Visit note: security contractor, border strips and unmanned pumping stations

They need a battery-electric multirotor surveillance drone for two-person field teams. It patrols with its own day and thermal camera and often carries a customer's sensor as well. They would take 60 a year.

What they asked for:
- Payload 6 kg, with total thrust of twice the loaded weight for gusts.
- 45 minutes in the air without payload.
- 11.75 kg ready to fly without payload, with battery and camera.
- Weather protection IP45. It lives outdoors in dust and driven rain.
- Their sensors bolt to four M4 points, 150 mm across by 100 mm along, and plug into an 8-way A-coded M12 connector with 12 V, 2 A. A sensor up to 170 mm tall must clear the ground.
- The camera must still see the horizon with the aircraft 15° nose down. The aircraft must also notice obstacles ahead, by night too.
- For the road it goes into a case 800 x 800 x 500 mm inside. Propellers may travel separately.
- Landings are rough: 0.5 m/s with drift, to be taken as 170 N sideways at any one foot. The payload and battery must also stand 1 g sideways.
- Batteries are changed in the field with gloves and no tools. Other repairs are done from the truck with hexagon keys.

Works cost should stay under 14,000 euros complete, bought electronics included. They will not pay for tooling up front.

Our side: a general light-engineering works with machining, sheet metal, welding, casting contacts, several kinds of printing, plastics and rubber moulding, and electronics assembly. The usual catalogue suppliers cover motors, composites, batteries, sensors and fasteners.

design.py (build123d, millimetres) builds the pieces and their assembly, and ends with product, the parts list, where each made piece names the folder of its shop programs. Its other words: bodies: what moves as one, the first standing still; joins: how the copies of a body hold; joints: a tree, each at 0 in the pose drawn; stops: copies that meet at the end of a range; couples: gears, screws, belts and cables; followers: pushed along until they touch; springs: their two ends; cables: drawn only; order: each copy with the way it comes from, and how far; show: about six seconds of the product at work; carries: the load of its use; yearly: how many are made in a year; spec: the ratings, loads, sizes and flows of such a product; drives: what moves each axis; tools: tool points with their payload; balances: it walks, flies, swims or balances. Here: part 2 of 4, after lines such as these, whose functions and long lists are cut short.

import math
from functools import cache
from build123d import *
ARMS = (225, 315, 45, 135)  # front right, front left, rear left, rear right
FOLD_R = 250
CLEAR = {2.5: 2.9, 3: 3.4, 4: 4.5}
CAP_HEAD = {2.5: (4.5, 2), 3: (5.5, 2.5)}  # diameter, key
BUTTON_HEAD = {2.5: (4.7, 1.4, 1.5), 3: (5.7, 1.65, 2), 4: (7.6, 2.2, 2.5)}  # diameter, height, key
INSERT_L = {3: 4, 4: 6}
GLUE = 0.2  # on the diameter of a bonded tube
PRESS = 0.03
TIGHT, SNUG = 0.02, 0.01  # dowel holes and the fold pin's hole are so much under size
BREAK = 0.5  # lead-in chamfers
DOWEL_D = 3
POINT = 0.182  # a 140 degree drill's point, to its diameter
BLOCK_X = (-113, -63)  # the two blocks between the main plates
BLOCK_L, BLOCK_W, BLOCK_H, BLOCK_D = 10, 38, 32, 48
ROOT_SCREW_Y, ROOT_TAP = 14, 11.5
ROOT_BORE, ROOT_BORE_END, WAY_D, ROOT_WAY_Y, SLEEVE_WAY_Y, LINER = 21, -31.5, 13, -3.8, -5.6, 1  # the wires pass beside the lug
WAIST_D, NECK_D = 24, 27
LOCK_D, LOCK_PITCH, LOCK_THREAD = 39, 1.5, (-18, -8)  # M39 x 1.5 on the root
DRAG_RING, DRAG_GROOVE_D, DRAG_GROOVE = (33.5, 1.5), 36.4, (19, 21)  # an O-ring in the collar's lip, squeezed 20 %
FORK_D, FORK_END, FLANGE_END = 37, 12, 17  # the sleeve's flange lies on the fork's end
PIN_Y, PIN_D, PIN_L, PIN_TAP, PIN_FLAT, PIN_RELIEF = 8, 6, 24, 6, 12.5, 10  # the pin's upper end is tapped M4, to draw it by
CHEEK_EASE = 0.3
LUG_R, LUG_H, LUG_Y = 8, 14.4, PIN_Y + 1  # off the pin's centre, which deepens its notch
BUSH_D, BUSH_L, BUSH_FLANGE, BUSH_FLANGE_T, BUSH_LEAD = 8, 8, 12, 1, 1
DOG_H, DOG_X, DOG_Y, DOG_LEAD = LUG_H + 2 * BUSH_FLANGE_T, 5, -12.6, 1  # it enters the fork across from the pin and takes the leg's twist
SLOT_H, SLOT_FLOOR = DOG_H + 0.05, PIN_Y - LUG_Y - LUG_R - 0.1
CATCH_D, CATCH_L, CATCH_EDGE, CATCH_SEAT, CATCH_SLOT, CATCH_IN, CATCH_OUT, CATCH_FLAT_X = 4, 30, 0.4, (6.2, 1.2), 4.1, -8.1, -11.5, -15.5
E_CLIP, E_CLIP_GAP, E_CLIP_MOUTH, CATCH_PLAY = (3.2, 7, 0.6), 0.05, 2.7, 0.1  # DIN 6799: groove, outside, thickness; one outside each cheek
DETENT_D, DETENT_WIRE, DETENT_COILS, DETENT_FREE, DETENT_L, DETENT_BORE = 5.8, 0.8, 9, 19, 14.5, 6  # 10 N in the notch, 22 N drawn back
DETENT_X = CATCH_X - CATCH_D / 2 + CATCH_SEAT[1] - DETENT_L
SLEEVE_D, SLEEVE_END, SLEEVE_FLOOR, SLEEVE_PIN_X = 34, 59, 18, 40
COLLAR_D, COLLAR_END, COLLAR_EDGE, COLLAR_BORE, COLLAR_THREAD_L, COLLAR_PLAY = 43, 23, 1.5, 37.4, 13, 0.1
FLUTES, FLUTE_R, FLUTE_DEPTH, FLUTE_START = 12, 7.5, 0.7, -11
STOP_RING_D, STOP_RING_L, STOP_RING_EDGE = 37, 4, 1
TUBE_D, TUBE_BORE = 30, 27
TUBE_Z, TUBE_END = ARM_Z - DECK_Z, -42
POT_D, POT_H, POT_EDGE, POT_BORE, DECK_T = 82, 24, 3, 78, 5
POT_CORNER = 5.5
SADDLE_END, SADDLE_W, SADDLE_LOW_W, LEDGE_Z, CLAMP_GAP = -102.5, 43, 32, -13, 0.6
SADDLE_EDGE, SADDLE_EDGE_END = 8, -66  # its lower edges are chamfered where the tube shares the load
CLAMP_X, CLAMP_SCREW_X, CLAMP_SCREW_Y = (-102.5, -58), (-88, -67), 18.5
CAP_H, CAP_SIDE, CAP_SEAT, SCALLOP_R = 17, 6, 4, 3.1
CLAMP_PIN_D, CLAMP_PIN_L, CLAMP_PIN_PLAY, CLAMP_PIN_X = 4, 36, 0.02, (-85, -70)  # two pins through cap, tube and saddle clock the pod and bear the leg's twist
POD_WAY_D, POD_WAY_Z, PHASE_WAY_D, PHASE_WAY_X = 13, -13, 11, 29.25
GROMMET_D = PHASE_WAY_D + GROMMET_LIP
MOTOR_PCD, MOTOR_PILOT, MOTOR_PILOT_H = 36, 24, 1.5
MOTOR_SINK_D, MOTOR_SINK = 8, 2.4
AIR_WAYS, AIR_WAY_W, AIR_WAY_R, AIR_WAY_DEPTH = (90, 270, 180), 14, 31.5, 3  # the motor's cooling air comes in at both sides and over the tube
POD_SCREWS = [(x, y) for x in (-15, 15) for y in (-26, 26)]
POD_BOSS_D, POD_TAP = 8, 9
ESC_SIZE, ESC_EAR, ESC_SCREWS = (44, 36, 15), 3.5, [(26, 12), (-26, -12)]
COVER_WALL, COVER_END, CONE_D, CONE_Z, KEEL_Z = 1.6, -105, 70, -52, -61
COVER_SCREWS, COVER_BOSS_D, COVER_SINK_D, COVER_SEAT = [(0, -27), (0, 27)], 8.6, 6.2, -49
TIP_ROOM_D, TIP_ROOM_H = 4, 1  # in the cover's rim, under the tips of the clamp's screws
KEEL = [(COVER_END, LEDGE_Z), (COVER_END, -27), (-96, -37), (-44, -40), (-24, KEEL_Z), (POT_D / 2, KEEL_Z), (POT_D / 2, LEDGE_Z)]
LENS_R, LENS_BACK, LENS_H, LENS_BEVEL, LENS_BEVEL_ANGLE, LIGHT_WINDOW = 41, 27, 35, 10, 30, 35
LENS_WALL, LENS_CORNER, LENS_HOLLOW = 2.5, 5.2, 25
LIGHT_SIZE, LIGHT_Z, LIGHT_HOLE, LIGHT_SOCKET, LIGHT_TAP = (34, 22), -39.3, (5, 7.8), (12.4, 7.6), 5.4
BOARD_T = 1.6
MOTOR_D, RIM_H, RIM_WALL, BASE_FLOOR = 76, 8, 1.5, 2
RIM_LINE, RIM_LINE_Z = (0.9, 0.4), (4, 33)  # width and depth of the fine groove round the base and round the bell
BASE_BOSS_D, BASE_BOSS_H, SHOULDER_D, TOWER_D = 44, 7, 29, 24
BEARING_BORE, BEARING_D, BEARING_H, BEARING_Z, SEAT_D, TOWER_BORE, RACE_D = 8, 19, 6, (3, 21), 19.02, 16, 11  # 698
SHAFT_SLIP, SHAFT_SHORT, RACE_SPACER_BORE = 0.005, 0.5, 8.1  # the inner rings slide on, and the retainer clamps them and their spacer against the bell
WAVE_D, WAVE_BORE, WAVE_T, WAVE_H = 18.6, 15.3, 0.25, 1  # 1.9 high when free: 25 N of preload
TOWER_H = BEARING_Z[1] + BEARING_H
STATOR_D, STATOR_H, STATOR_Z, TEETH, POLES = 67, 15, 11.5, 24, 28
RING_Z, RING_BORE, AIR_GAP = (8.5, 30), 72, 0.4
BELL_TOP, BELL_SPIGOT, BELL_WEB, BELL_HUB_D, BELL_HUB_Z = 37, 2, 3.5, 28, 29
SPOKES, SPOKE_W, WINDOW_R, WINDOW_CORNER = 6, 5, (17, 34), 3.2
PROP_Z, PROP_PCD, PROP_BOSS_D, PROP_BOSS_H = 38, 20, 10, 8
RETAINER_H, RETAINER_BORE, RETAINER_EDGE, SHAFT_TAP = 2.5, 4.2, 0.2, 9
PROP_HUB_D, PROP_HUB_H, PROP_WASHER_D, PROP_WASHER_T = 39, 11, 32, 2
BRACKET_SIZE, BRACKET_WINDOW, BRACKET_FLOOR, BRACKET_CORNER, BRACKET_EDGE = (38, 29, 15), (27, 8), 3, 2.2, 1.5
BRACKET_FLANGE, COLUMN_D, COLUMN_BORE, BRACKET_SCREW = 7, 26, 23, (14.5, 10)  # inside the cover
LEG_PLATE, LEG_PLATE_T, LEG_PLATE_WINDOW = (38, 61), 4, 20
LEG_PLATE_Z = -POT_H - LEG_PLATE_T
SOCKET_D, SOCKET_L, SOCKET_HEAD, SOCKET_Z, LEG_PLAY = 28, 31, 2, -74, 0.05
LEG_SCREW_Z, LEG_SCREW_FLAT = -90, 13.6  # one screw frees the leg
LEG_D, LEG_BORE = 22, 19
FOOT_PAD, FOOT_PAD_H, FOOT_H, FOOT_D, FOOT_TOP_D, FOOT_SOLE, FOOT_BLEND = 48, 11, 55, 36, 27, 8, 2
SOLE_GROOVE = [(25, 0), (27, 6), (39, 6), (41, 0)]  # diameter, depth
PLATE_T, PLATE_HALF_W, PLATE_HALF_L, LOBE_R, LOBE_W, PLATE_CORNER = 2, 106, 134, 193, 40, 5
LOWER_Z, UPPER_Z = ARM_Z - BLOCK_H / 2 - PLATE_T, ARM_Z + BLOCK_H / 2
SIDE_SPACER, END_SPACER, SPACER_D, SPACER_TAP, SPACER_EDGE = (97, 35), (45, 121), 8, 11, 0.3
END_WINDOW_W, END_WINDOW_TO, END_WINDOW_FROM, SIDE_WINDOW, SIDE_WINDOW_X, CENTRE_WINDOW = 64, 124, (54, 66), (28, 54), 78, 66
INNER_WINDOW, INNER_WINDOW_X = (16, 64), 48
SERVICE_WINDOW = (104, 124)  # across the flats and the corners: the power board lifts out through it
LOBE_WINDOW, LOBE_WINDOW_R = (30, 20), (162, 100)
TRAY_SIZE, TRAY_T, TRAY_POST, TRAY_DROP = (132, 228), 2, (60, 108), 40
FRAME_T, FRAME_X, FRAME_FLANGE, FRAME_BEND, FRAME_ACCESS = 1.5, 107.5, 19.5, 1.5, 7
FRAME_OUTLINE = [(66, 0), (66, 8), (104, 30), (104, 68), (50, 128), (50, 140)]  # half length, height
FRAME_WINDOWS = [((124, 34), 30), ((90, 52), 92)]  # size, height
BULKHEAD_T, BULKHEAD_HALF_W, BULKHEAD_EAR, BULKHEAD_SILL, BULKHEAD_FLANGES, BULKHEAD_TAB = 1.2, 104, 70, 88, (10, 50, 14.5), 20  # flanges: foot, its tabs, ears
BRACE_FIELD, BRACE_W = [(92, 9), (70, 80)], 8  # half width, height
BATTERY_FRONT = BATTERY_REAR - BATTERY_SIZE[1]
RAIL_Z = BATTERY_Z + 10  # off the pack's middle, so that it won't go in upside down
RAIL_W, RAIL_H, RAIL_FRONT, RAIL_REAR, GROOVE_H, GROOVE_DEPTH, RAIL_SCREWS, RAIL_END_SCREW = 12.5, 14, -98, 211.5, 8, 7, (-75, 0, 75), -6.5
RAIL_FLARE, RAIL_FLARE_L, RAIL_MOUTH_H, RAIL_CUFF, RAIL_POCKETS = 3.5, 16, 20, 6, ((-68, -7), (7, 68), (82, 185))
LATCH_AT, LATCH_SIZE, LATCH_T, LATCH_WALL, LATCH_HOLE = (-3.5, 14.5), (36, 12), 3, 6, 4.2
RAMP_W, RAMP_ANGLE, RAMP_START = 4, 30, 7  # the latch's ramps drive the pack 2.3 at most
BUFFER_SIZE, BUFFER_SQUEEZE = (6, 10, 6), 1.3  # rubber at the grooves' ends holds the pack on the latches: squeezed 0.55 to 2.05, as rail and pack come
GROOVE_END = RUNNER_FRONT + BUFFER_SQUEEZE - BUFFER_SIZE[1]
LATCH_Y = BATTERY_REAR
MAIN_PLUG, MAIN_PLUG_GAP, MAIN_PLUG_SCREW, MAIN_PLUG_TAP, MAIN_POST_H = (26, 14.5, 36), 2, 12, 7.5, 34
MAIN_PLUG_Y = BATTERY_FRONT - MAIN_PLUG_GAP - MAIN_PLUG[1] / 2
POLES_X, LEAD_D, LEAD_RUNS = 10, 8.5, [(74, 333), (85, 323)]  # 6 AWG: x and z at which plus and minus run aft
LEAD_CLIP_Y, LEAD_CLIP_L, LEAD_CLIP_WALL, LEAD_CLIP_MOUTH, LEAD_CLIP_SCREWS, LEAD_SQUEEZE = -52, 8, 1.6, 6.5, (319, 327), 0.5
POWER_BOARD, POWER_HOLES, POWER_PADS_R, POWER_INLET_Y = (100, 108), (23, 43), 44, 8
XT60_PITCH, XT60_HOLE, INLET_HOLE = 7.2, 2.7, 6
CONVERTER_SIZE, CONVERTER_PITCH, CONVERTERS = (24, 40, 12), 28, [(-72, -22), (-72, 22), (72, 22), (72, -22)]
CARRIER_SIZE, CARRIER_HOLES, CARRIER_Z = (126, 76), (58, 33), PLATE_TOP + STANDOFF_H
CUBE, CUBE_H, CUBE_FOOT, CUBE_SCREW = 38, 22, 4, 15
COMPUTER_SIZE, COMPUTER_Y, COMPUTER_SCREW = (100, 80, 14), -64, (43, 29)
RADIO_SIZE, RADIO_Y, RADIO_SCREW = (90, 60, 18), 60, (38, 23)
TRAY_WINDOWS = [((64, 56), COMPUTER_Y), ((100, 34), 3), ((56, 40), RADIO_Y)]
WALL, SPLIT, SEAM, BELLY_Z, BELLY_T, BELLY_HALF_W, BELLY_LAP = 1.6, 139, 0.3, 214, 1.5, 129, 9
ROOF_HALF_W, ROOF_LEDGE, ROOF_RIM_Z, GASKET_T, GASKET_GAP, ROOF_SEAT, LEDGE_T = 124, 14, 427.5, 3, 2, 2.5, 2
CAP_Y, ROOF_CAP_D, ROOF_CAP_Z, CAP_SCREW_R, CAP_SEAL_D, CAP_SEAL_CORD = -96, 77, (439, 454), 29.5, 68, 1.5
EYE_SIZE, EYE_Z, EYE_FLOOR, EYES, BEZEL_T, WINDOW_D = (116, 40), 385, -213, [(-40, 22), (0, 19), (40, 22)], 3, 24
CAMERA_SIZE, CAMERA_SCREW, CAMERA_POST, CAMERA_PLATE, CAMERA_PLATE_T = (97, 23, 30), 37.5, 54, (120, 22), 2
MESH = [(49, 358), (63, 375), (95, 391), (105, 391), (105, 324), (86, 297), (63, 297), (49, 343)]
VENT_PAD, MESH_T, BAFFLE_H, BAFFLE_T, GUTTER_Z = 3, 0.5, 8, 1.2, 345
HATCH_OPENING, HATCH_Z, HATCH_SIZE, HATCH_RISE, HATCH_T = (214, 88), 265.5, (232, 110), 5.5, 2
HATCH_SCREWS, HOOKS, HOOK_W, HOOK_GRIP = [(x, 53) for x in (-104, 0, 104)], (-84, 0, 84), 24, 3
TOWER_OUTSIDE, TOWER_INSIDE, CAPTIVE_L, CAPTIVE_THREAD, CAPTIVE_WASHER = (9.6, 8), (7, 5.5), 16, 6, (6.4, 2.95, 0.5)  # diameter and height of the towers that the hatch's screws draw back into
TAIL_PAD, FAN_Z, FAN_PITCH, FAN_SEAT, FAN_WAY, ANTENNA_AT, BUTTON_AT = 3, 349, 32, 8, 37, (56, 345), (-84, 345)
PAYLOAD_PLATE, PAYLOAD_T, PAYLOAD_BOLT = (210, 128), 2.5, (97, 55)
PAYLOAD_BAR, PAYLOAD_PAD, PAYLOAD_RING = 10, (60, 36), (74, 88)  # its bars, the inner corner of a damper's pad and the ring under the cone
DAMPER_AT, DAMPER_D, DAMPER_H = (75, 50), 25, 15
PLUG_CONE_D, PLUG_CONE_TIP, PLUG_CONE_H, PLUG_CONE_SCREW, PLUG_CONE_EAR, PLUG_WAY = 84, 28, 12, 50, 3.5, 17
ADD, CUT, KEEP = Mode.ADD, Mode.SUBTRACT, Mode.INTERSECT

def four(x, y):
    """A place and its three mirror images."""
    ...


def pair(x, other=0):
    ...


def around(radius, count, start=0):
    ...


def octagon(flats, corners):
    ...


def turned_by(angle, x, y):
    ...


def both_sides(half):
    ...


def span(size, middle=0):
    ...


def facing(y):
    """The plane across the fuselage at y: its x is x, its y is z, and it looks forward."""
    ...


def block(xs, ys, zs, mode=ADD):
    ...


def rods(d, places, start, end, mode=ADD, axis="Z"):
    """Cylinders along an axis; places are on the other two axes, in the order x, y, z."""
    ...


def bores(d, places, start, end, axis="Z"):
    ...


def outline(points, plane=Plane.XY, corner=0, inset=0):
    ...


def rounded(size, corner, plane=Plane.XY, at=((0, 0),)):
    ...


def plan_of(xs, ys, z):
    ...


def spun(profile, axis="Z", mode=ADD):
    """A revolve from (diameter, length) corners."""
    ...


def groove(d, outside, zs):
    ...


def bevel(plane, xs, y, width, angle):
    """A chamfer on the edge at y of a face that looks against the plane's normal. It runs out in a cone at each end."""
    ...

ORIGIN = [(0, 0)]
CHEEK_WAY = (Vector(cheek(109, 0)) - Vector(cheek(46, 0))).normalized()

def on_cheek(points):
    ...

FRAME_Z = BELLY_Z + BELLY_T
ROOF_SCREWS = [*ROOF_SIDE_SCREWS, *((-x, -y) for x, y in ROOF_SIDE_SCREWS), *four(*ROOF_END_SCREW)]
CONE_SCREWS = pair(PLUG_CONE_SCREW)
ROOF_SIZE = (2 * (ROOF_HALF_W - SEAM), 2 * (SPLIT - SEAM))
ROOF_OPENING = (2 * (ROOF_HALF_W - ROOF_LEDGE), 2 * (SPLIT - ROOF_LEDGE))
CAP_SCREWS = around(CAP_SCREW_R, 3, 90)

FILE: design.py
def make_roof_cap():
    height = ROOF_CAP_Z[1] - ROOF_CAP_Z[0]
    with BuildPart() as cap:
        rods(ROOF_CAP_D, ORIGIN, 0, height)
        fillet(cap.edges().sort_by(Axis.Z)[-1], 8)
        spun([(0, 0), (CAP_SEAL_D - 3, 0), (CAP_SEAL_D - 3, height - 5), (CAP_SEAL_D - 9, height - WALL), (0, height - WALL)], mode=CUT)
        rods(7.5, CAP_SCREWS, 0, height - WALL)
        bores(4, CAP_SCREWS, 0, 6)
    return cap.part


def make_roof_gasket():
    with BuildPart() as gasket:
        extrude(rounded(ROOF_SIZE, 2), GASKET_T)
        extrude(rounded(ROOF_OPENING, 2), GASKET_T, mode=CUT)
        bores(7, ROOF_SCREWS, 0, GASKET_T)
    return gasket.part


def make_hatch():
    """Its inner face lies on z = 0"""
    with BuildPart() as hatch:
        extrude(rounded(HATCH_SIZE, 5, at=[(0, HATCH_RISE)]), HATCH_T)
        loft([rounded([s - 6 for s in HATCH_OPENING], 6, Plane.XY.offset(HATCH_T)), rounded([s - 34 for s in HATCH_OPENING], 2, Plane.XY.offset(HATCH_T + 7))])
        loft([rounded([s - 12 for s in HATCH_OPENING], 6), rounded([s - 37 for s in HATCH_OPENING], 2, Plane.XY.offset(7))], mode=CUT)
        rods(TOWER_OUTSIDE[0], HATCH_SCREWS, -GASKET_GAP, TOWER_OUTSIDE[1])
        bores(TOWER_INSIDE[0], HATCH_SCREWS, -GASKET_GAP, TOWER_INSIDE[1])
        bores(CLEAR[4], HATCH_SCREWS, 0, TOWER_OUTSIDE[1])
    return hatch.part


def make_hatch_gasket():
    with BuildPart() as gasket:
        extrude(rounded(HATCH_SIZE, 5, at=[(0, HATCH_RISE)]), GASKET_T)
        extrude(rounded(HATCH_OPENING, 4), GASKET_T, mode=CUT)
        bores(TOWER_OUTSIDE[0] + 0.4, HATCH_SCREWS, 0, GASKET_T)
    return gasket.part


def make_camera_bezel():
    with BuildPart() as bezel:
        extrude(rounded([s - 2 * SEAM for s in EYE_SIZE], EYE_SIZE[1]), BEZEL_T)
        chamfer(bezel.faces().sort_by(Axis.Z)[-1].edges(), 1)
        for x, d in EYES:
            bores(d, [(x, 0)], 0, BEZEL_T)
            bores(WINDOW_D + GLUE, [(x, 0)], 0, 1.1)
    return bezel.part


def make_vent_mesh():
    with BuildPart() as mesh:
        extrude(outline(on_cheek(MESH), inset=SEAM), MESH_T)
    return mesh.part


def make_fan_mesh():
    with BuildPart() as mesh:
        rods(FAN_WAY - 2 * SEAM, ORIGIN, 0, MESH_T)
    return mesh.part


def make_left_baffle():
    """A wall straight behind the vents with a gutter under it: rain runs out of the lowest vent, air passes over the top"""
    shape, aft = on_cheek(MESH), (CHEEK_WAY.Y, 0, -CHEEK_WAY.X)
    with BuildPart() as baffle:
        extrude(outline(shape, inset=SEAM), BAFFLE_H / CHEEK_WAY.X, dir=aft)
        extrude(outline(shape, inset=SEAM + BAFFLE_T), (BAFFLE_H - BAFFLE_T) / CHEEK_WAY.X, dir=aft, mode=CUT)
        block((0, shape[2][0]), (GUTTER_Z, shape[2][1]), (0, BAFFLE_T - BAFFLE_H), CUT)
    return baffle.part


def make_right_baffle():
    with BuildPart() as baffle:
        add(make_left_baffle())
        mirror(about=Plane.YZ, mode=Mode.REPLACE)
    return baffle.part


def make_connector_cone():
    with BuildPart() as cone:
        extrude(rounded((2 * PLUG_CONE_SCREW + 12, 12), 6), -PLUG_CONE_EAR)
        spun([(0, 0), (PLUG_CONE_D, 0), (PLUG_CONE_D, -PLUG_CONE_EAR), (PLUG_CONE_TIP, -PLUG_CONE_H), (0, -PLUG_CONE_H)])
        spun([(0, 0), (PLUG_CONE_D - 6, 0), (PLUG_CONE_D - 6, -2), (PLUG_CONE_TIP, WALL - PLUG_CONE_H), (0, WALL - PLUG_CONE_H)], mode=CUT)
        bores(16.2, ORIGIN, -PLUG_CONE_H, 0)
        bores(CLEAR[2.5], CONE_SCREWS, -PLUG_CONE_EAR, 0)
    return cone.part


# ---- Centre frame
ROOT_SCREWS = [(x, y) for x in BLOCK_X for y in (-ROOT_SCREW_Y, ROOT_SCREW_Y)]
PLATE_SCREWS = [turned_by(angle, FOLD_R + x, y) for angle in ARMS for x, y in ROOT_SCREWS]
BULKHEAD_SCREWS = [(x, y) for x, y in PLATE_SCREWS if abs(x) < BULKHEAD_HALF_W and y < 0]  # one screw of each front root holds the bulkhead too
SPACERS = four(*SIDE_SPACER) + four(*END_SPACER)
CONVERTER_SCREWS = [(x, y + side * CONVERTER_PITCH / 2) for x, y in CONVERTERS for side in (-1, 1)]
UNIT_SCREWS = [(x, y + COMPUTER_Y) for x, y in four(*COMPUTER_SCREW)] + [(x, y + RADIO_Y) for x, y in four(*RADIO_SCREW)]


def main_plate(window_from):
    quarter = [(PLATE_HALF_W, SIDE_SPACER[1] + 30), turned_by(45, LOBE_R, -LOBE_W / 2), turned_by(45, LOBE_R, LOBE_W / 2), (END_SPACER[0] + 50, PLATE_HALF_L - 8), (END_SPACER[0], PLATE_HALF_L)]
    extrude(outline(both_sides([*((x, -y) for x, y in reversed(quarter)), *quarter]), corner=PLATE_CORNER), PLATE_T)
    extrude(rounded((END_WINDOW_W, END_WINDOW_TO - window_from), 8, at=[(0, end * (END_WINDOW_TO + window_from) / 2) for end in (-1, 1)]), PLATE_T, mode=CUT)
    for angle in ARMS:
        extrude(rounded(LOBE_WINDOW, 8, Plane.XY.rotated((0, 0, angle)), [(r, 0) for r in LOBE_WINDOW_R]), PLATE_T, mode=CUT)
    bores(CLEAR[4], SPACERS + PLATE_SCREWS, 0, PLATE_T)


def make_lower_plate():
    with BuildPart() as plate:
        main_plate(END_WINDOW_FROM[0])
        bores(CENTRE_WINDOW, ORIGIN, 0, PLATE_T)
        extrude(rounded(INNER_WINDOW, 6, at=pair(INNER_WINDOW_X)), PLATE_T, mode=CUT)
        bores(CLEAR[3], four(*TRAY_POST) + four(*POWER_HOLES) + CONVERTER_SCREWS, 0, PLATE_T)
    return plate.part


def make_upper_plate():
    with BuildPart() as plate:
        main_plate(END_WINDOW_FROM[1])
        extrude(outline(octagon(*SERVICE_WINDOW), corner=PLATE_CORNER), PLATE_T, mode=CUT)
        extrude(rounded(SIDE_WINDOW, 8, at=[(-SIDE_WINDOW_X, 0), (SIDE_WINDOW_X, 0)]), PLATE_T, mode=CUT)
        bores(CLEAR[3], four(*CARRIER_HOLES), 0, PLATE_T)
    return plate.part


def make_spacer():
    with BuildPart() as spacer:
        rods(SPACER_D, ORIGIN, 0, BLOCK_H)
        chamfer(spacer.edges().filter_by(GeomType.CIRCLE), SPACER_EDGE)
        bores(4, ORIGIN, 0, SPACER_TAP)
        bores(4, ORIGIN, BLOCK_H - SPACER_TAP, BLOCK_H)
        bores(3.3, ORIGIN, 0, BLOCK_H)
    return spacer.part


FRAME_H = LOWER_Z - FRAME_Z
MAIN_PLUG_SCREWS = [(MAIN_PLUG_Y, z) for z in span(2 * MAIN_PLUG_SCREW)]  # from the groove's middle


def make_side_frame():
    """A channel that hangs the battery and the payload from the lower plate. The web's outer face lies on x = 0."""
    inward = SIDE_SPACER[0] - FRAME_X
    with BuildPart() as frame:
        block((-2 * FRAME_FLANGE, 0), span(300), (0, FRAME_H))
        fillet(frame.edges().filter_by(Axis.Y).group_by(Axis.X)[-1], FRAME_BEND + FRAME_T)
        extrude(rounded((4 * FRAME_FLANGE, FRAME_H - 2 * FRAME_T), FRAME_BEND, Plane.XZ, [(-FRAME_T - 2 * FRAME_FLANGE, FRAME_H / 2)]), 150, both=True, mode=CUT)
        extrude(outline(both_sides(FRAME_OUTLINE), Plane.YZ), -FRAME_FLANGE, mode=KEEP)
        for size, z in FRAME_WINDOWS:
            extrude(rounded(size, 10, Plane.YZ, [(0, z)]), -FRAME_T, mode=CUT)
        bores(CLEAR[3], [(y, RAIL_Z - FRAME_Z) for y in RAIL_SCREWS] + [(LEAD_CLIP_Y, z - FRAME_Z) for z in LEAD_CLIP_SCREWS], -FRAME_T, 0, "X")
        bores(CLEAR[4], [(y, z + RAIL_Z - FRAME_Z) for y, z in MAIN_PLUG_SCREWS], -FRAME_T, 0, "X")
        bores(CLEAR[4], [(inward, side * SIDE_SPACER[1]) for side in (-1, 1)], FRAME_H - FRAME_T, FRAME_H)
        bores(FRAME_ACCESS, [(inward, side * SIDE_SPACER[1]) for side in (-1, 1)], 0, FRAME_T)
        bores(5.4, [(PAYLOAD_BOLT[0] - FRAME_X, side * PAYLOAD_BOLT[1]) for side in (-1, 1)], 0, FRAME_T)  # the rear one takes an M4 clinch nut
    return frame.part


BULKHEAD_Z = FRAME_Z + FRAME_T
BULKHEAD_H = LOWER_Z - BULKHEAD_Z
RAIL_ENDS = pair(FRAME_X - FRAME_T + RAIL_END_SCREW, RAIL_Z)


def make_bulkhead():
    """Braces the battery's bay and the payload against the lower plate, sideways. Its foot lies on z = 0 and the web's back on y = 0."""
    thick, height, (foot, tab, ear), field = BULKHEAD_T, BULKHEAD_H, BULKHEAD_FLANGES, both_sides(BRACE_FIELD)
    with BuildPart() as bulkhead:
        with BuildSketch(Plane.YZ) as section:
            Polygon((tab, 0), (tab, thick), (0, thick), (0, height), (-ear, height), (-ear, height - thick), (-thick, height - thick), (-thick, 0), align=None)
            for radius, corners in ((thick, [(0, thick), (-thick, height - thick)]), (2 * thick, [(0, height), (-thick, 0)])):
                fillet([section.vertices().sort_by_distance(corner)[0] for corner in corners], radius)
        extrude(amount=BULKHEAD_HALF_W, both=True)
        extrude(rounded((2 * BULKHEAD_EAR, height), 5, Plane.XZ, [(0, BULKHEAD_SILL + height / 2)]), ear, mode=CUT)
        extrude(rounded((2 * (BULKHEAD_HALF_W - BULKHEAD_TAB), 2 * tab), 12, at=[(0, foot + tab)]), thick, mode=CUT)
        with BuildSketch(Plane.XZ) as windows:
            Polygon(*field, align=None)
            with BuildLine():
                Line(field[0], field[2])
                Line(field[1], field[3])
            trace(line_width=BRACE_W, mode=CUT)
            fillet(windows.vertices(), 3)
        extrude(amount=thick, mode=CUT)
        bores(CLEAR[3], [(x, z - BULKHEAD_Z) for x, z in RAIL_ENDS], -thick, 0, "Y")
        bores(CLEAR[4], [(x, y - RAIL_FRONT) for x, y in BULKHEAD_SCREWS], height - thick, height)
        bores(5.4, pair(PAYLOAD_BOLT[0], -PAYLOAD_BOLT[1] - RAIL_FRONT), 0, thick)  # M4 clinch nuts
    return bulkhead.part


@cache
def plain_rail():
    """The left one. Its back lies on x = 0 and its groove's middle on z = 0. It runs back to the tail's mouth, where it flares both ways."""
    flare, floor, (pivot, rise), half = RAIL_REAR - RAIL_FLARE_L, GROOVE_DEPTH - RAIL_W, LATCH_AT, LATCH_SIZE[1] / 2
    edge = [(RAIL_FRONT, RAIL_H / 2), (flare - 8, RAIL_H / 2), (flare, RAIL_MOUTH_H / 2), (RAIL_REAR, RAIL_MOUTH_H / 2)]
    post = (LATCH_Y + LATCH_T, LATCH_Y + LATCH_T + LATCH_WALL)
    with BuildPart() as rail:
        extrude(outline([*edge, *((y, -z) for y, z in reversed(edge))], Plane.YZ), -RAIL_W)
        block((-RAIL_W, floor), (GROOVE_END, RAIL_REAR), span(GROOVE_H), CUT)
        loft([outline([(x, z) for x, zs in ((-RAIL_W, span(GROOVE_H + 2 * grow)), (floor + grow, span(GROOVE_H + 2 * grow)[::-1])) for z in zs], facing(y))
              for y, grow in ((flare, 0), (RAIL_REAR, RAIL_FLARE))], mode=CUT)
        extrude(outline([(-RAIL_W, flare), (RAIL_FLARE - RAIL_W, RAIL_REAR), (-RAIL_W, RAIL_REAR)]), RAIL_MOUTH_H, both=True, mode=CUT)
        for ys in RAIL_POCKETS:
            block((floor + 2, 0), ys, span(GROOVE_H), CUT)
        bores(4, [(y, 0) for y in RAIL_SCREWS], floor, 0, "X")
        bores(4, [(RAIL_END_SCREW, 0)], RAIL_FRONT, RAIL_FRONT + 7, "Y")
        # The latch's post, the ledge that it lies on when shut, and its stop when open
        block((-RAIL_W, pivot + half + 2.5), post, (GROOVE_H / 2, rise + half + 2.5))
        block((-RAIL_W, pivot - half), (LATCH_Y, post[0]), (RAIL_H / 2, rise - half))
        block((pivot + half, pivot + half + 2.5), (LATCH_Y, post[0]), (rise + 2.5, rise + half + 2.5))
        bores(CLEAR[4], [LATCH_AT], *post, "Y")
    return rail.part


def make_left_rail():
    """Its post carries the battery's plug."""
    with BuildPart() as rail:
        add(plain_rail())
        for side in (-1, 1):
            block((-RAIL_W, 0), (RAIL_FRONT, BATTERY_FRONT - MAIN_PLUG_GAP), (side * RAIL_H / 2, side * MAIN_POST_H / 2))
        bores(CLEAR[4], MAIN_PLUG_SCREWS, -RAIL_W, 0, "X")
    return rail.part


def make_right_rail():
    with BuildPart() as rail:
        add(plain_rail())
        mirror(about=Plane.YZ, mode=Mode.REPLACE)
    return rail.part


def make_battery_buffer():
    with BuildPart() as buffer:
        extrude(plan_of(span(BUFFER_SIZE[0]), (0, BUFFER_SIZE[1]), 0), BUFFER_SIZE[2])
    return buffer.part


def make_lead_clip():
    """The battery's leads are pressed into its two open seats, which keep their weight off the solder. At its place across the fuselage."""
    seat, ys, web = LEAD_D - LEAD_SQUEEZE, span(LEAD_CLIP_L), FRAME_X - FRAME_T
    low, high = LEAD_CLIP_SCREWS
    with BuildPart() as clip:
        block((web - 11, web), ys, (low - 4, high + 4))
        rods(seat + 2 * LEAD_CLIP_WALL, LEAD_RUNS, *ys, axis="Y")
        (x0, z0), (x1, z1) = LEAD_RUNS
        extrude(outline([(x0, z0), (x1, z1), (web, z1), (web, high + 4), (x1, z0 + seat / 2 + LEAD_CLIP_WALL), (x0, z0 + seat / 2 + LEAD_CLIP_WALL)], facing(ys[1])), LEAD_CLIP_L)
        bores(seat, LEAD_RUNS, *ys, "Y")
        for x, z in LEAD_RUNS:
            block((x - seat, x), ys, span(LEAD_CLIP_MOUTH, z), CUT)
        bores(4, [(0, z) for z in LEAD_CLIP_SCREWS], web - 6, web, "X")
    return clip.part


def make_battery_latch():
    with BuildPart() as latch:
        extrude(rounded(LATCH_SIZE, LATCH_SIZE[1], at=[((LATCH_SIZE[1] - LATCH_SIZE[0]) / 2, 0)]), LATCH_T)
        for side in (-1, 1):
            bevel(Plane.XY, (-LATCH_SIZE[0], -RAMP_START), side * LATCH_SIZE[1] / 2, RAMP_W, 90 - RAMP_ANGLE)
        bores(LATCH_HOLE, ORIGIN, 0, LATCH_T)
    return latch.part


def make_electronics_tray():
    with BuildPart() as tray:
        extrude(rounded(TRAY_SIZE, 6), -TRAY_T)
        for size, y in TRAY_WINDOWS:
            extrude(rounded(size, 8, at=[(0, y)]), -TRAY_T, mode=CUT)
        bores(CLEAR[3], four(*TRAY_POST) + UNIT_SCREWS, -TRAY_T, 0)
    return tray.part


def make_payload_plate():
    with BuildPart() as plate:
        extrude(rounded(PAYLOAD_PLATE, 6), PAYLOAD_T)
        with BuildSketch() as windows:
            Rectangle(PAYLOAD_PLATE[0] - 2 * PAYLOAD_BAR, 2 * PAYLOAD_PAD[1])
            Rectangle(2 * PAYLOAD_PAD[0], PAYLOAD_PLATE[1] - 2 * PAYLOAD_BAR)
            Circle(PAYLOAD_RING[1] / 2, mode=CUT)
            with PolarLocations(0, 2, angular_range=180):
                Rectangle(PAYLOAD_PLATE[0], PAYLOAD_BAR, mode=CUT)
            fillet(windows.vertices(), 4)
        extrude(amount=PAYLOAD_T, mode=CUT)
        for d, places in ((CLEAR[4], four(*PAYLOAD_BOLT) + four(*DAMPER_AT)), (2.5, CONE_SCREWS), (PAYLOAD_RING[0], ORIGIN)):
            bores(d, places, 0, PAYLOAD_T)
    return plate.part


def make_camera_bracket():
    with BuildPart() as plate:
        extrude(rounded(CAMERA_PLATE, CAMERA_PLATE[1]), CAMERA_PLATE_T)
        extrude(rounded((44, 12), 6), CAMERA_PLATE_T, mode=CUT)
        for d, x in ((CLEAR[4], CAMERA_SCREW), (CLEAR[3], CAMERA_POST)):
            bores(d, [(-x, 0), (x, 0)], 0, CAMERA_PLATE_T)
    return plate.part


def make_power_board():
    with BuildPart() as board:
        extrude(outline(octagon(*POWER_BOARD)), BOARD_T)
        bores(3.2, four(*POWER_HOLES), 0, BOARD_T)
        bores(XT60_HOLE, [turned_by(angle, POWER_PADS_R, side * XT60_PITCH / 2) for angle in ARMS for side in (-1, 1)], 0, BOARD_T)
        bores(INLET_HOLE, pair(POLES_X, POWER_INLET_Y), 0, BOARD_T)
    return board.part


def make_carrier_board():
    with BuildPart() as board:
        extrude(rounded(CARRIER_SIZE, 4), BOARD_T)
        bores(3.2, four(*CARRIER_HOLES), 0, BOARD_T)
        bores(2.7, four(CUBE_SCREW, CUBE_SCREW), 0, BOARD_T)
    return board.part


def make_light_board():
    with BuildPart() as board:
        extrude(rounded(LIGHT_SIZE, 2), BOARD_T)
        bores(2.7, pair(*LIGHT_HOLE), 0, BOARD_T)
    return board.part


# ---- Arm fold. Turned outlines run from the inner end outward as (diameter, x).
ROOT_BLOCKS = [span(BLOCK_L, x) for x in BLOCK_X]

ROOT_NOSE = [(LOCK_D, LOCK_THREAD[0]), (LOCK_D, LOCK_THREAD[1] - 1), (FORK_D, LOCK_THREAD[1]), (FORK_D, FORK_END - BREAK), (FORK_D - 2 * BREAK, FORK_END)]
ROOT_BORE_TIP = ROOT_BORE_END + POINT * ROOT_BORE
NOTCH_Y = PIN_Y - CATCH_IN
CATCH_GROOVE = (PIN_FLAT + CATCH_PLAY, PIN_FLAT + CATCH_PLAY + E_CLIP[2] + E_CLIP_GAP)
SLEEVE_OUTSIDE = [(FORK_D, FLANGE_END), (SLEEVE_D, FLANGE_END), (SLEEVE_D, SLEEVE_END - BREAK), (SLEEVE_D - 2 * BREAK, SLEEVE_END)]
SLEEVE_MOUTH = [(TUBE_D + GLUE + 2 * BREAK, SLEEVE_END), (TUBE_D + GLUE, SLEEVE_END - BREAK), (TUBE_D + GLUE, SLEEVE_FLOOR)]
COLLAR_THREAD = (LOCK_THREAD[0], LOCK_THREAD[0] + COLLAR_THREAD_L)
COLLAR_OUTSIDE = [(COLLAR_D - 1, COLLAR_THREAD[0]), (COLLAR_D, COLLAR_THREAD[0] + 0.5), (COLLAR_D, COLLAR_END - COLLAR_EDGE), (COLLAR_D - 2 * COLLAR_EDGE, COLLAR_END)]
COLLAR_LIP = [(COLLAR_BORE, FLANGE_END), (SLEEVE_D + COLLAR_PLAY, FLANGE_END), (SLEEVE_D + COLLAR_PLAY, COLLAR_END)]


def make_arm_root():
    (a, b), (c, d) = ROOT_BLOCKS
    with BuildPart() as root:
        spun([(BLOCK_D, a), (BLOCK_D, b), (WAIST_D, b), (WAIST_D, c), (BLOCK_D, c), (BLOCK_D, d), (NECK_D, d), (NECK_D, LOCK_THREAD[0]), *ROOT_NOSE, (0, FORK_END),
              (0, ROOT_BORE_TIP), (ROOT_BORE, ROOT_BORE_END), (ROOT_BORE, a)], "X")
        for side in (-1, 1):
            block((a, d), span(BLOCK_D), (side * BLOCK_H / 2, side * BLOCK_D), CUT)
            block((a, d), (side * BLOCK_W / 2, side * BLOCK_D), span(BLOCK_D), CUT)
            bores(4, ROOT_SCREWS, side * BLOCK_H / 2, side * (BLOCK_H / 2 - ROOT_TAP))
            with BuildSketch(Plane.XY.offset(side * PIN_FLAT)):  # flats that leave a wall round the pin's ends, and bare the catch's
                with Locations((CATCH_FLAT_X, PIN_Y - PIN_RELIEF / 2)):
                    RectangleRounded(PIN_RELIEF / 2 - CATCH_FLAT_X, FORK_D, PIN_RELIEF / 2, align=Align.MIN)
            extrude(amount=side * FORK_D, mode=CUT)
        bores(3.3, ROOT_SCREWS, *span(BLOCK_H))
        block((SLOT_FLOOR, FORK_END), span(LOCK_D), span(SLOT_H), CUT)
        with BuildSketch():  # the cheeks are round where the sleeve's face swings past
            with Locations((0, PIN_Y - CHEEK_EASE)):
                Rectangle(FORK_D, FORK_D, align=Align.MIN)
                Circle(FORK_END, mode=CUT)
        extrude(amount=FORK_D, both=True, mode=CUT)
        bores(PIN_D - SNUG, [(0, PIN_Y)], *span(FORK_D))
        bores(WAY_D, [(ROOT_WAY_Y, 0)], ROOT_BORE_END, SLOT_FLOOR, "X")
        bores(DETENT_BORE, [(PIN_Y, 0)], DETENT_X, SLOT_FLOOR, "X")
        extrude(rounded((CATCH_IN - CATCH_OUT + CATCH_SLOT, CATCH_SLOT), CATCH_SLOT, at=[((CATCH_IN + CATCH_OUT) / 2, PIN_Y)]), PIN_FLAT, both=True, mode=CUT)
    return root.part


def make_arm_sleeve():
    flank = [(DOG_X, DOG_H / 2 - DOG_LEAD), (DOG_X + DOG_LEAD, DOG_H / 2), (FORK_END, DOG_H / 2), (FORK_END, FORK_D), (DOG_X, FORK_D)]
    mouth = [(BUSH_D, LUG_H / 2 - BUSH_LEAD), (BUSH_D + 2 * BUSH_LEAD, LUG_H / 2), (0, LUG_H / 2)]
    with BuildPart() as seat:
        spun([*mouth, *((d, -z) for d, z in reversed(mouth))])
    with BuildPart() as sleeve:
        spun([(0, DOG_X), (FORK_D, DOG_X), *SLEEVE_OUTSIDE, *SLEEVE_MOUTH, (0, SLEEVE_FLOOR)], "X")
        block((DOG_X, FORK_END), (DOG_Y, FORK_D), span(FORK_D), CUT)
        for side in (-1, 1):
            extrude(outline([(x, side * z) for x, z in flank], facing(DOG_Y)), FORK_D, mode=CUT)
        block((0, FORK_END), span(2 * LUG_R, LUG_Y), span(LUG_H))
        rods(2 * LUG_R, [(0, LUG_Y)], *span(LUG_H))
        with Locations((0, PIN_Y)):
            add(seat.part, mode=CUT)
        bores(CATCH_SLOT, [(0, NOTCH_Y)], *span(LUG_H))
        block(span(CATCH_SLOT), (NOTCH_Y, FORK_D), span(LUG_H), CUT)
        bores(WAY_D, [(SLEEVE_WAY_Y, 0)], FORK_END, SLEEVE_FLOOR, "X")
        bores(DOWEL_D - TIGHT, [(SLEEVE_PIN_X, 0)], *span(SLEEVE_D))
    return sleeve.part


def make_lock_collar():
    """A union nut: screwed onto the root, its lip draws the sleeve's flange against the fork's ends, so that the pin carries no lift."""
    with BuildPart() as collar:
        spun([*COLLAR_OUTSIDE, *reversed(COLLAR_LIP), (COLLAR_BORE, COLLAR_THREAD[1]), (LOCK_D, COLLAR_THREAD[1]), (LOCK_D, COLLAR_THREAD[0])], "X")
        bores(DRAG_GROOVE_D, ORIGIN, *DRAG_GROOVE, "X")
        bores(2 * FLUTE_R, around(COLLAR_D / 2 + FLUTE_R - FLUTE_DEPTH, FLUTES, 15), FLUTE_START, COLLAR_END, "X")
    return collar.part


def make_fold_catch():
    """The spring's end stands in its flat."""
    width, depth = CATCH_SEAT
    with BuildPart() as catch:
        rods(CATCH_D, ORIGIN, *span(CATCH_L))
        chamfer(catch.edges().filter_by(GeomType.CIRCLE), CATCH_EDGE)
        block((-CATCH_D, depth - CATCH_D / 2), span(CATCH_D), span(width), CUT)
        for end in (-1, 1):
            groove(E_CLIP[0], CATCH_D, [end * z for z in CATCH_GROOVE])
    return catch.part


def make_detent_spring():
    """At its fitted length."""
    with BuildPart() as spring:
        rods(DETENT_D, ORIGIN, 0, DETENT_L)
        bores(DETENT_D - 2 * DETENT_WIRE, ORIGIN, 0, DETENT_L)
    return spring.part


def make_stop_ring():
    with BuildPart() as ring:
        rods(STOP_RING_D, ORIGIN, 0, STOP_RING_L)
        chamfer(ring.edges().sort_by(Axis.Z)[-1], STOP_RING_EDGE)
        bores(TUBE_D + GLUE, ORIGIN, 0, STOP_RING_L)
    return ring.part


PLUG_T, PLUG_NOTCH = 6, 10


def make_tube_plug():
    """Shuts the tube's outer end round the wires"""
    with BuildPart() as plug:
        rods(TUBE_BORE + 1, ORIGIN, 0, PLUG_T)
        extrude(rounded((2 * PLUG_NOTCH + 4, PLUG_NOTCH), PLUG_NOTCH, at=[(TUBE_BORE / 2 + 1, 0)]), PLUG_T, mode=CUT)
    return plug.part


# ---- Pod
MOTOR_SCREWS = around(MOTOR_PCD / 2, 4, 45)
CLAMP_SCREWS = [(x, side * CLAMP_SCREW_Y) for x in CLAMP_SCREW_X for side in (-1, 1)]
CLAMP_PINS = [(x, 0) for x in CLAMP_PIN_X]
SADDLE_TOP = TUBE_Z - CLAMP_GAP / 2


def pot_and_saddle(width, z):
    with BuildSketch(Plane.XY.offset(z)) as plan:
        Circle(POT_D / 2)
        Rectangle(-SADDLE_END, width, align=(Align.MAX, Align.CENTER))
        fillet(plan.vertices().filter_by(lambda v: SADDLE_END < v.X < 0), POT_CORNER)
    return plan.sketch


def air_ways(angles):
    with BuildSketch() as ways:
        for angle in angles:
            with Locations(Rot(0, 0, angle) * Pos(AIR_WAY_R + 5, 0)):
                SlotCenterToCenter(10, AIR_WAY_W)
    return ways.sketch


def make_motor_mount():
    with BuildPart() as mount:
        spun([(0, -POT_H), (POT_D, -POT_H), (POT_D, -POT_EDGE), (POT_D - 2 * POT_EDGE, 0), (0, 0)])
        extrude(pot_and_saddle(SADDLE_LOW_W, -POT_H), LEDGE_Z + POT_H)
        for side in (-1, 1):
            bevel(Plane.XY.offset(-POT_H), (SADDLE_END - SADDLE_EDGE, SADDLE_EDGE_END), side * SADDLE_LOW_W / 2, SADDLE_EDGE, 45)
        extrude(pot_and_saddle(SADDLE_W, LEDGE_Z), SADDLE_TOP - LEDGE_Z)
        with BuildSketch(Plane.XY.offset(-POT_H)) as pocket:  # the speed controller's room
            Circle(POT_BORE / 2)
            for x, y in POD_SCREWS:
                with Locations(Rot(0, 0, math.degrees(math.atan2(y, x))) * Pos(math.hypot(x, y) + 10, 0)):
                    SlotCenterToCenter(20, POD_BOSS_D, mode=CUT)
            for x, y in POD_SCREWS[:2]:  # two ribs tie the saddle's walls to the deck and to the leg's bosses
                start = (TUBE_END, math.copysign(SADDLE_LOW_W / 2, y))
                SlotArc(Edge.make_line(start, (x, y)), POD_BOSS_D, mode=CUT)
                add(outline([start, (x, y), (2 * x, 2 * y)]), mode=CUT)
            fillet(pocket.vertices().filter_by(lambda v: math.hypot(v.X, v.Y) > POT_BORE / 2 - 0.1 and abs(v.Y) > 1), POT_CORNER)
        extrude(amount=POT_H - DECK_T, mode=CUT)
        bores(TUBE_D, [(0, TUBE_Z)], SADDLE_END, TUBE_END, "X")
        bores(POD_WAY_D, [(0, POD_WAY_Z)], TUBE_END, -30, "X")
        extrude(air_ways(AIR_WAYS), -AIR_WAY_DEPTH, mode=CUT)
        for d, places in ((MOTOR_PILOT, ORIGIN), (GROMMET_D + 0.5, [(PHASE_WAY_X, 0)]), (CLEAR[4], MOTOR_SCREWS), (3, ESC_SCREWS)):
            bores(d, places, -DECK_T, 0)
        bores(MOTOR_SINK_D, MOTOR_SCREWS, -DECK_T, MOTOR_SINK - DECK_T)
        bores(3, CLAMP_SCREWS, LEDGE_Z, SADDLE_TOP)
        bores(CLAMP_PIN_D - TIGHT, CLAMP_PINS, -POT_H, TUBE_Z)
        bores(3, POD_SCREWS, -POT_H, POD_TAP - POT_H)
        bores(2.5, POD_SCREWS, -POT_H, POD_TAP + 2 - POT_H)
    return mount.part


def make_clamp_cap():
    """Origin on the tube's axis, under the motor's."""
    half, low = SADDLE_W / 2, CLAMP_GAP / 2
    with BuildPart() as cap:
        with BuildSketch(Plane.YZ.offset(CLAMP_X[0])):
            with BuildLine():
                Polyline((-half, CAP_SIDE), (-half, low), (half, low), (half, CAP_SIDE))
                ThreePointArc((half, CAP_SIDE), (0, CAP_H), (-half, CAP_SIDE))
            make_face()
            Circle(TUBE_D / 2, mode=CUT)
        extrude(amount=CLAMP_X[1] - CLAMP_X[0])
        for x, y in CLAMP_SCREWS:
            extrude(rounded((4 * SCALLOP_R + 4, 2 * SCALLOP_R), SCALLOP_R, Plane((x, y, CAP_SEAT), (0, y, 0), (0, 0, 1)), [(SCALLOP_R + 2, 0)]), CAP_H, mode=CUT)
        bores(CLEAR[3], CLAMP_SCREWS, 0, CAP_H)
        bores(CLAMP_PIN_D + CLAMP_PIN_PLAY, CLAMP_PINS, 0, CAP_H)
    return cap.part


LENS_TAPER = math.tan(math.radians(LENS_BEVEL_ANGLE))
LENS_FOOT = -POT_H - LENS_H


def lens_hollow():
    """Open toward the light."""
    with BuildSketch(Plane.XY.offset(-POT_H)) as hollow:
        Circle(LENS_R - LENS_WALL)
        Rectangle(POT_D, LIGHT_WINDOW, align=(Align.MIN, Align.CENTER), mode=KEEP)
        fillet(hollow.vertices(), LENS_CORNER)
    return hollow.sketch


def make_light_lens():
    """Stands on a ledge of the cover under the mount, bedded in sealant."""
    with BuildPart() as lens:
        spun([(0, -POT_H), (2 * LENS_R, -POT_H), (2 * LENS_R, LENS_FOOT + LENS_BEVEL), (2 * (LENS_R - LENS_BEVEL * LENS_TAPER), LENS_FOOT), (0, LENS_FOOT)])
        block((LENS_BACK, POT_D), span(SADDLE_W), (LENS_FOOT, -POT_H), KEEP)
        extrude(lens_hollow(), -LENS_HOLLOW, mode=CUT)
    return lens.part


HEEL = [*KEEL[3:5], (KEEL[3][0], KEEL_Z)]


def make_pod_cover():
    """A keel through a cone. It slides up over the leg's bracket, and the seam round that drains it."""
    wall, knee = COVER_WALL, LENS_FOOT + LENS_BEVEL
    with BuildPart() as room:
        extrude(outline([(COVER_END, 0), *KEEL[1:-1], (POT_D / 2, 0)], Plane.XZ, inset=wall), SADDLE_W / 2 - wall, both=True)
        spun([(0, -POT_H), (POT_D - 2 * wall, -POT_H), (CONE_D - 2 * wall + 0.7, CONE_Z + wall), (0, CONE_Z + wall)])
        block((LENS_BACK - wall, POT_D), span(SADDLE_W + GLUE + 2 * wall), (KEEL_Z, -POT_H), CUT)
        extrude(outline(HEEL, Plane.XZ, inset=-wall), POT_D, both=True, mode=CUT)
        rods(COVER_BOSS_D, COVER_SCREWS, CONE_Z, LEG_PLATE_Z, CUT)
        block((LENS_BACK, POT_D), span(SADDLE_W + GLUE), (LENS_FOOT, -POT_H))
        block((0, LENS_BACK), span(LIGHT_WINDOW), (KEEL_Z + wall, -POT_H))
        rods(POT_D + 2 * SEAM, ORIGIN, -POT_H, LEDGE_Z)
        rods(TUBE_D + 2 * SEAM, [(0, TUBE_Z)], COVER_END, SADDLE_END + 1, axis="X")
    with BuildPart() as cover:
        extrude(outline(KEEL, Plane.XZ), SADDLE_W / 2, both=True)
        with BuildSketch(Plane.XZ):
            Polygon((POT_D / 2 - (knee - KEEL_Z) * LENS_TAPER, KEEL_Z), (POT_D, KEEL_Z), (POT_D, 0), (POT_D / 2, 0), (POT_D / 2, knee), align=None)
        add(revolve(revolution_arc=90, mode=Mode.PRIVATE).rotate(Axis.Z, -45), mode=CUT)
        spun([(0, -POT_H), (POT_D, -POT_H), (CONE_D, CONE_Z), (0, CONE_Z)])
        extrude(outline(HEEL, Plane.XZ), POT_D, both=True, mode=CUT)
        add(room.part, mode=CUT)
        extrude(rounded([s + 2 * SEAM for s in BRACKET_SIZE[:2]], BRACKET_EDGE, Plane.XY.offset(KEEL_Z)), wall, mode=CUT)
        bores(CLEAR[3], COVER_SCREWS, CONE_Z, LEG_PLATE_Z)
        bores(COVER_SINK_D, COVER_SCREWS, CONE_Z, COVER_SEAT)
        bores(TIP_ROOM_D, CLAMP_SCREWS, LEDGE_Z - TIP_ROOM_H, LEDGE_Z)
    return cover.part


# ---- Motor. Turned outlines as (diameter, z).
BASE_TOWER = [(SHOULDER_D, BASE_BOSS_H), (SHOULDER_D, STATOR_Z), (TOWER_D - 0.04, STATOR_Z), (TOWER_D - 0.04, TOWER_H - BREAK), (TOWER_D - 0.04 - 2 * BREAK, TOWER_H)]
BASE_PILOT = [(MOTOR_PILOT - 0.7, -MOTOR_PILOT_H), (MOTOR_PILOT - 0.1, 0.3 - MOTOR_PILOT_H), (MOTOR_PILOT - 0.1, 0)]
WAVE_Z = BEARING_Z[1] - WAVE_H  # the upper bearing slides on a wave washer; the lower one takes the thrust, and retaining compound holds it when hot
UPPER_SEAT = [(BEARING_D + 0.6, TOWER_H), (SEAT_D, TOWER_H - 0.3), (SEAT_D, WAVE_Z), (TOWER_BORE, WAVE_Z)]
LOWER_SEAT = [(BEARING_D + 0.6, -MOTOR_PILOT_H), (SEAT_D, 0.3 - MOTOR_PILOT_H), (SEAT_D, BEARING_Z[0] + BEARING_H), (TOWER_BORE, BEARING_Z[0] + BEARING_H)]
BELL_UNDER = [(RACE_D, TOWER_H), (RACE_D, BELL_HUB_Z), (BELL_HUB_D, BELL_HUB_Z)]
BELL_RIM = [(RING_BORE - 0.04, RING_Z[1] - BELL_SPIGOT), (RING_BORE - 0.04, RING_Z[1]), (MOTOR_D, RING_Z[1])]
BELL_CROWN = [(MOTOR_D, BELL_TOP - 1), (MOTOR_D - 2, BELL_TOP), (PROP_WASHER_D, BELL_TOP), (PROP_WASHER_D, PROP_Z)]
BELL_ROOM_D = 69
PROP_SCREWS = around(PROP_PCD / 2, 4, 45)


def rim_line(z):
    width, depth = RIM_LINE
    groove(MOTOR_D - 2 * depth, MOTOR_D, span(width, z))


def make_motor_base():
    inside = MOTOR_D - 2 * RIM_WALL
    with BuildPart() as base:
        spun([*BASE_PILOT, (MOTOR_D, 0), (MOTOR_D, RIM_H), (inside, RIM_H), (inside, BASE_FLOOR), (BASE_BOSS_D, BASE_FLOOR), (BASE_BOSS_D, BASE_BOSS_H), *BASE_TOWER, *UPPER_SEAT, *reversed(LOWER_SEAT)])
        rim_line(RIM_LINE_Z[0])
        bores(AIR_WAY_W, around(BASE_BOSS_D / 2, 4), BASE_FLOOR, BASE_BOSS_H)  # scallops between the screws
        bores(PHASE_WAY_D, pair(PHASE_WAY_X), 0, BASE_FLOOR)  # air from over the tube, and the leads
        extrude(air_ways(AIR_WAYS[:2]), RIM_H, mode=CUT)
        bores(4, MOTOR_SCREWS, 0, BASE_BOSS_H)
    return base.part


def make_motor_bell():
    web = BELL_TOP - BELL_WEB
    with BuildPart() as bell:
        spun([(BEARING_BORE, TOWER_H), *BELL_UNDER, (BELL_HUB_D, web), (BELL_ROOM_D, web), (BELL_ROOM_D, BELL_RIM[0][1]), *BELL_RIM, *BELL_CROWN, (BEARING_BORE, PROP_Z)])
        rim_line(RIM_LINE_Z[1])
        with BuildSketch(Plane.XY.offset(web)) as windows:
            Circle(WINDOW_R[1])
            Circle(WINDOW_R[0], mode=CUT)
            with PolarLocations(WINDOW_R[1], SPOKES):
                Rectangle(2 * WINDOW_R[1], SPOKE_W, mode=CUT)
            fillet(windows.vertices(), WINDOW_CORNER)
        extrude(amount=BELL_WEB, mode=CUT)
        bores(3, PROP_SCREWS, BELL_HUB_Z, PROP_Z)
    return bell.part


SHAFT_END = BEARING_Z[0] + SHAFT_SHORT
SHAFT_OUTSIDE = [(BEARING_BORE - 0.6, SHAFT_END), (BEARING_BORE - SHAFT_SLIP, SHAFT_END + 0.3), (BEARING_BORE - SHAFT_SLIP, TOWER_H), (BEARING_BORE + PRESS, TOWER_H + BREAK), (BEARING_BORE + PRESS, PROP_Z),
                 (PROP_BOSS_D - 0.05, PROP_Z), (PROP_BOSS_D - 0.05, PROP_Z + PROP_BOSS_H - BREAK), (PROP_BOSS_D - 0.05 - 2 * BREAK, PROP_Z + PROP_BOSS_H)]


def make_motor_shaft():
    with BuildPart() as shaft:
        spun([(0, SHAFT_END), *SHAFT_OUTSIDE, (0, PROP_Z + PROP_BOSS_H)])
        bores(4, ORIGIN, SHAFT_END, SHAFT_END + SHAFT_TAP)
        bores(3.3, ORIGIN, SHAFT_END, SHAFT_END + SHAFT_TAP + 2)
    return shaft.part


RACE_SPACER_L = BEARING_Z[1] - BEARING_Z[0] - BEARING_H


def make_bearing_spacer():
    with BuildPart() as spacer:
        rods(RACE_D, ORIGIN, 0, RACE_SPACER_L)
        bores(RACE_SPACER_BORE, ORIGIN, 0, RACE_SPACER_L)
    return spacer.part


def make_shaft_retainer():
    with BuildPart() as retainer:
        rods(RACE_D, ORIGIN, -RETAINER_H, 0)
        chamfer(retainer.edges().sort_by(Axis.Z)[-1], RETAINER_EDGE)
        bores(RETAINER_BORE, ORIGIN, -RETAINER_H, 0)
    return retainer.part


def make_propeller_washer():
    with BuildPart() as washer:
        rods(PROP_WASHER_D, ORIGIN, 0, PROP_WASHER_T)
        bores(CLEAR[3], PROP_SCREWS, 0, PROP_WASHER_T)
        bores(6, ORIGIN, 0, PROP_WASHER_T)
    return washer.part


# ---- Leg
BRACKET_SCREWS = four(*BRACKET_SCREW)
BLOCK_TOP, FLANGE_FOOT, LIGHT_X = SOCKET_Z + BRACKET_SIZE[2], LEG_PLATE_Z - BRACKET_FLANGE, BRACKET_SIZE[0] / 2
LIGHT_SCREWS = pair(LIGHT_HOLE[0], LIGHT_Z + LIGHT_HOLE[1])
SOCKET_END = SOCKET_Z - SOCKET_L
SOCKET_OUTSIDE = [(SOCKET_D - 2 * BREAK, SOCKET_END), (SOCKET_D, SOCKET_END + BREAK), (SOCKET_D, SOCKET_Z)]
SOCKET_MOUTH = [(LEG_D + LEG_PLAY + 2 * BREAK, SOCKET_END), (LEG_D + LEG_PLAY, SOCKET_END + BREAK), (LEG_D + LEG_PLAY, SOCKET_Z - SOCKET_HEAD)]


def make_leg_plate():
    with BuildPart() as plate:
        extrude(rounded(LEG_PLATE, 4), LEG_PLATE_T)
        for d, places in ((CLEAR[3], POD_SCREWS), (CLEAR[4], BRACKET_SCREWS), (3, COVER_SCREWS), (LEG_PLATE_WINDOW, ORIGIN)):
            bores(d, places, 0, LEG_PLATE_T)
    return plate.part


def make_leg_bracket():
    """Flange, column, open block and socket in one piece. Origin as the pod's."""
    with BuildPart() as bracket:
        spun([(0, SOCKET_Z - SOCKET_HEAD), *reversed(SOCKET_MOUTH), *SOCKET_OUTSIDE, (0, SOCKET_Z)])
        extrude(rounded(BRACKET_SIZE[:2], BRACKET_EDGE, Plane.XY.offset(SOCKET_Z)), BRACKET_SIZE[2])
        rods(COLUMN_D, ORIGIN, BLOCK_TOP, FLANGE_FOOT)
        extrude(rounded(BRACKET_SIZE[:2], BRACKET_EDGE, Plane.XY.offset(FLANGE_FOOT)), BRACKET_FLANGE)
        extrude(rounded(BRACKET_WINDOW, BRACKET_CORNER, Plane.XZ, [(0, SOCKET_Z + BRACKET_FLOOR + BRACKET_WINDOW[1] / 2)]), BRACKET_SIZE[1], both=True, mode=CUT)
        bores(COLUMN_BORE, ORIGIN, BLOCK_TOP, LEG_PLATE_Z)
        bores(4, BRACKET_SCREWS, FLANGE_FOOT, LEG_PLATE_Z)
        bores(2.5, LIGHT_SCREWS, LIGHT_X - LIGHT_TAP, LIGHT_X, "X")
        bores(2.1, LIGHT_SCREWS, LIGHT_X - LIGHT_TAP - 1, LIGHT_X, "X")
        bores(3, [(0, LEG_SCREW_Z)], -SOCKET_D, 0, "X")
        bores(6, [(0, LEG_SCREW_Z)], -SOCKET_D, -LEG_SCREW_FLAT, "X")
    return bracket.part


def make_foot():
    with BuildPart() as foot:
        extrude(rounded((FOOT_PAD, FOOT_PAD), 2), FOOT_PAD_H, taper=1)
        chamfer(foot.faces().sort_by(Axis.Z)[-1].edges(), 1.5)
        with BuildSketch(Plane.XZ):
            with BuildLine():
                Polyline((FOOT_TOP_D / 2, FOOT_H), (0, FOOT_H), (0, FOOT_PAD_H), (FOOT_D / 2, FOOT_PAD_H))
                ThreePointArc((FOOT_D / 2, FOOT_PAD_H), (FOOT_D / 2 - 1.3, (FOOT_H + FOOT_PAD_H) / 2), (FOOT_TOP_D / 2, FOOT_H))
            make_face()
        revolve()
        fillet(foot.edges().filter_by(GeomType.CIRCLE).filter_by_position(Axis.Z, FOOT_PAD_H, FOOT_PAD_H).sort_by(SortBy.LENGTH)[-1], FOOT_BLEND)
        bores(LEG_D + GLUE / 2, ORIGIN, FOOT_SOLE, FOOT_H)
        spun(SOLE_GROOVE, mode=CUT)
    return foot.part


# ---- Bought parts
def hexagon(across, start, end, mode=ADD):
    with BuildSketch(Plane.XY.offset(start)) as sketch:
        RegularPolygon(across / 2, 6, major_radius=False)
    extrude(sketch.sketch, end - start, mode=mode)


@cache
def make_cap_screw(d, length):
    head, key = CAP_HEAD[d]
    with BuildPart() as screw:
        spun([(0, -length), (d - 0.7, -length), (d, 0.35 - length), (d, 0), (head, 0), (head, d - 0.3), (head - 0.6, d), (0, d)])
        hexagon(key, d / 2, d, CUT)
    return screw.part


@cache
def make_button_screw(d, length):
    head, height, key = BUTTON_HEAD[d]
    with BuildPart() as screw:
        spun([(0, -length), (d - 0.7, -length), (d, 0.35 - length), (d, 0), (head, 0), (head, 0.15 * height), (0.9 * head, 0.4 * height), (1.25 * key, height), (0, height)])
        hexagon(key, 0.35 * height, height, CUT)
    return screw.part


def make_captive_screw():
    """Its shank is waisted above the thread, for the washer that keeps it in the hatch."""
    thread_end = CAPTIVE_THREAD - CAPTIVE_L
    with BuildPart() as screw:
        spun([(0, -CAPTIVE_L), (3.2, -CAPTIVE_L), (4, 0.4 - CAPTIVE_L), (4, thread_end), (3, thread_end), (3, 0), (8, 0), (8, 3), (16, 3), (16, 6.5), (0, 6.5)])
        bores(1.2, around(8.2, 20), 3, 6.5)
    return screw.part


def make_tube(outside, bore, start, end):
    with BuildPart() as tube:
        rods(outside, ORIGIN, start, end)
        bores(bore, ORIGIN, start, end)
    return tube.part


@cache
def make_insert(d, length=None):
    return make_tube(d + 1, d, -(length or INSERT_L[d]), 0)


def make_clinch_nut():
    with BuildPart() as nut:
        spun([(4, -0.9), (5.4, -0.9), (5.4, 0), (7.9, 0), (7.9, 2), (4, 2)])
    return nut.part


@cache
def make_dowel(length, d=DOWEL_D):
    with BuildPart() as dowel:
        rods(d, ORIGIN, 0, length)
        chamfer(dowel.edges().filter_by(GeomType.CIRCLE), d / 10)
    return dowel.part


def make_fold_pin():
    """A screw in its tapped upper end draws it."""
    with BuildPart() as pin:
        add(make_dowel(PIN_L, PIN_D))
        bores(4, ORIGIN, PIN_L - PIN_TAP, PIN_L)
        bores(3.3, ORIGIN, PIN_L - PIN_TAP - 4, PIN_L)
    return pin.part


def make_e_clip():
    d, outside, thickness = E_CLIP
    with BuildPart() as clip:
        rods(outside, ORIGIN, 0, thickness)
        bores(d, ORIGIN, 0, thickness)
        block((0, outside), span(E_CLIP_MOUTH), (0, thickness), CUT)
    return clip.part


def make_nut(across, d, height):
    with BuildPart() as nut:
        hexagon(across, 0, height)
        bores(d, ORIGIN, 0, height)
    return nut.part
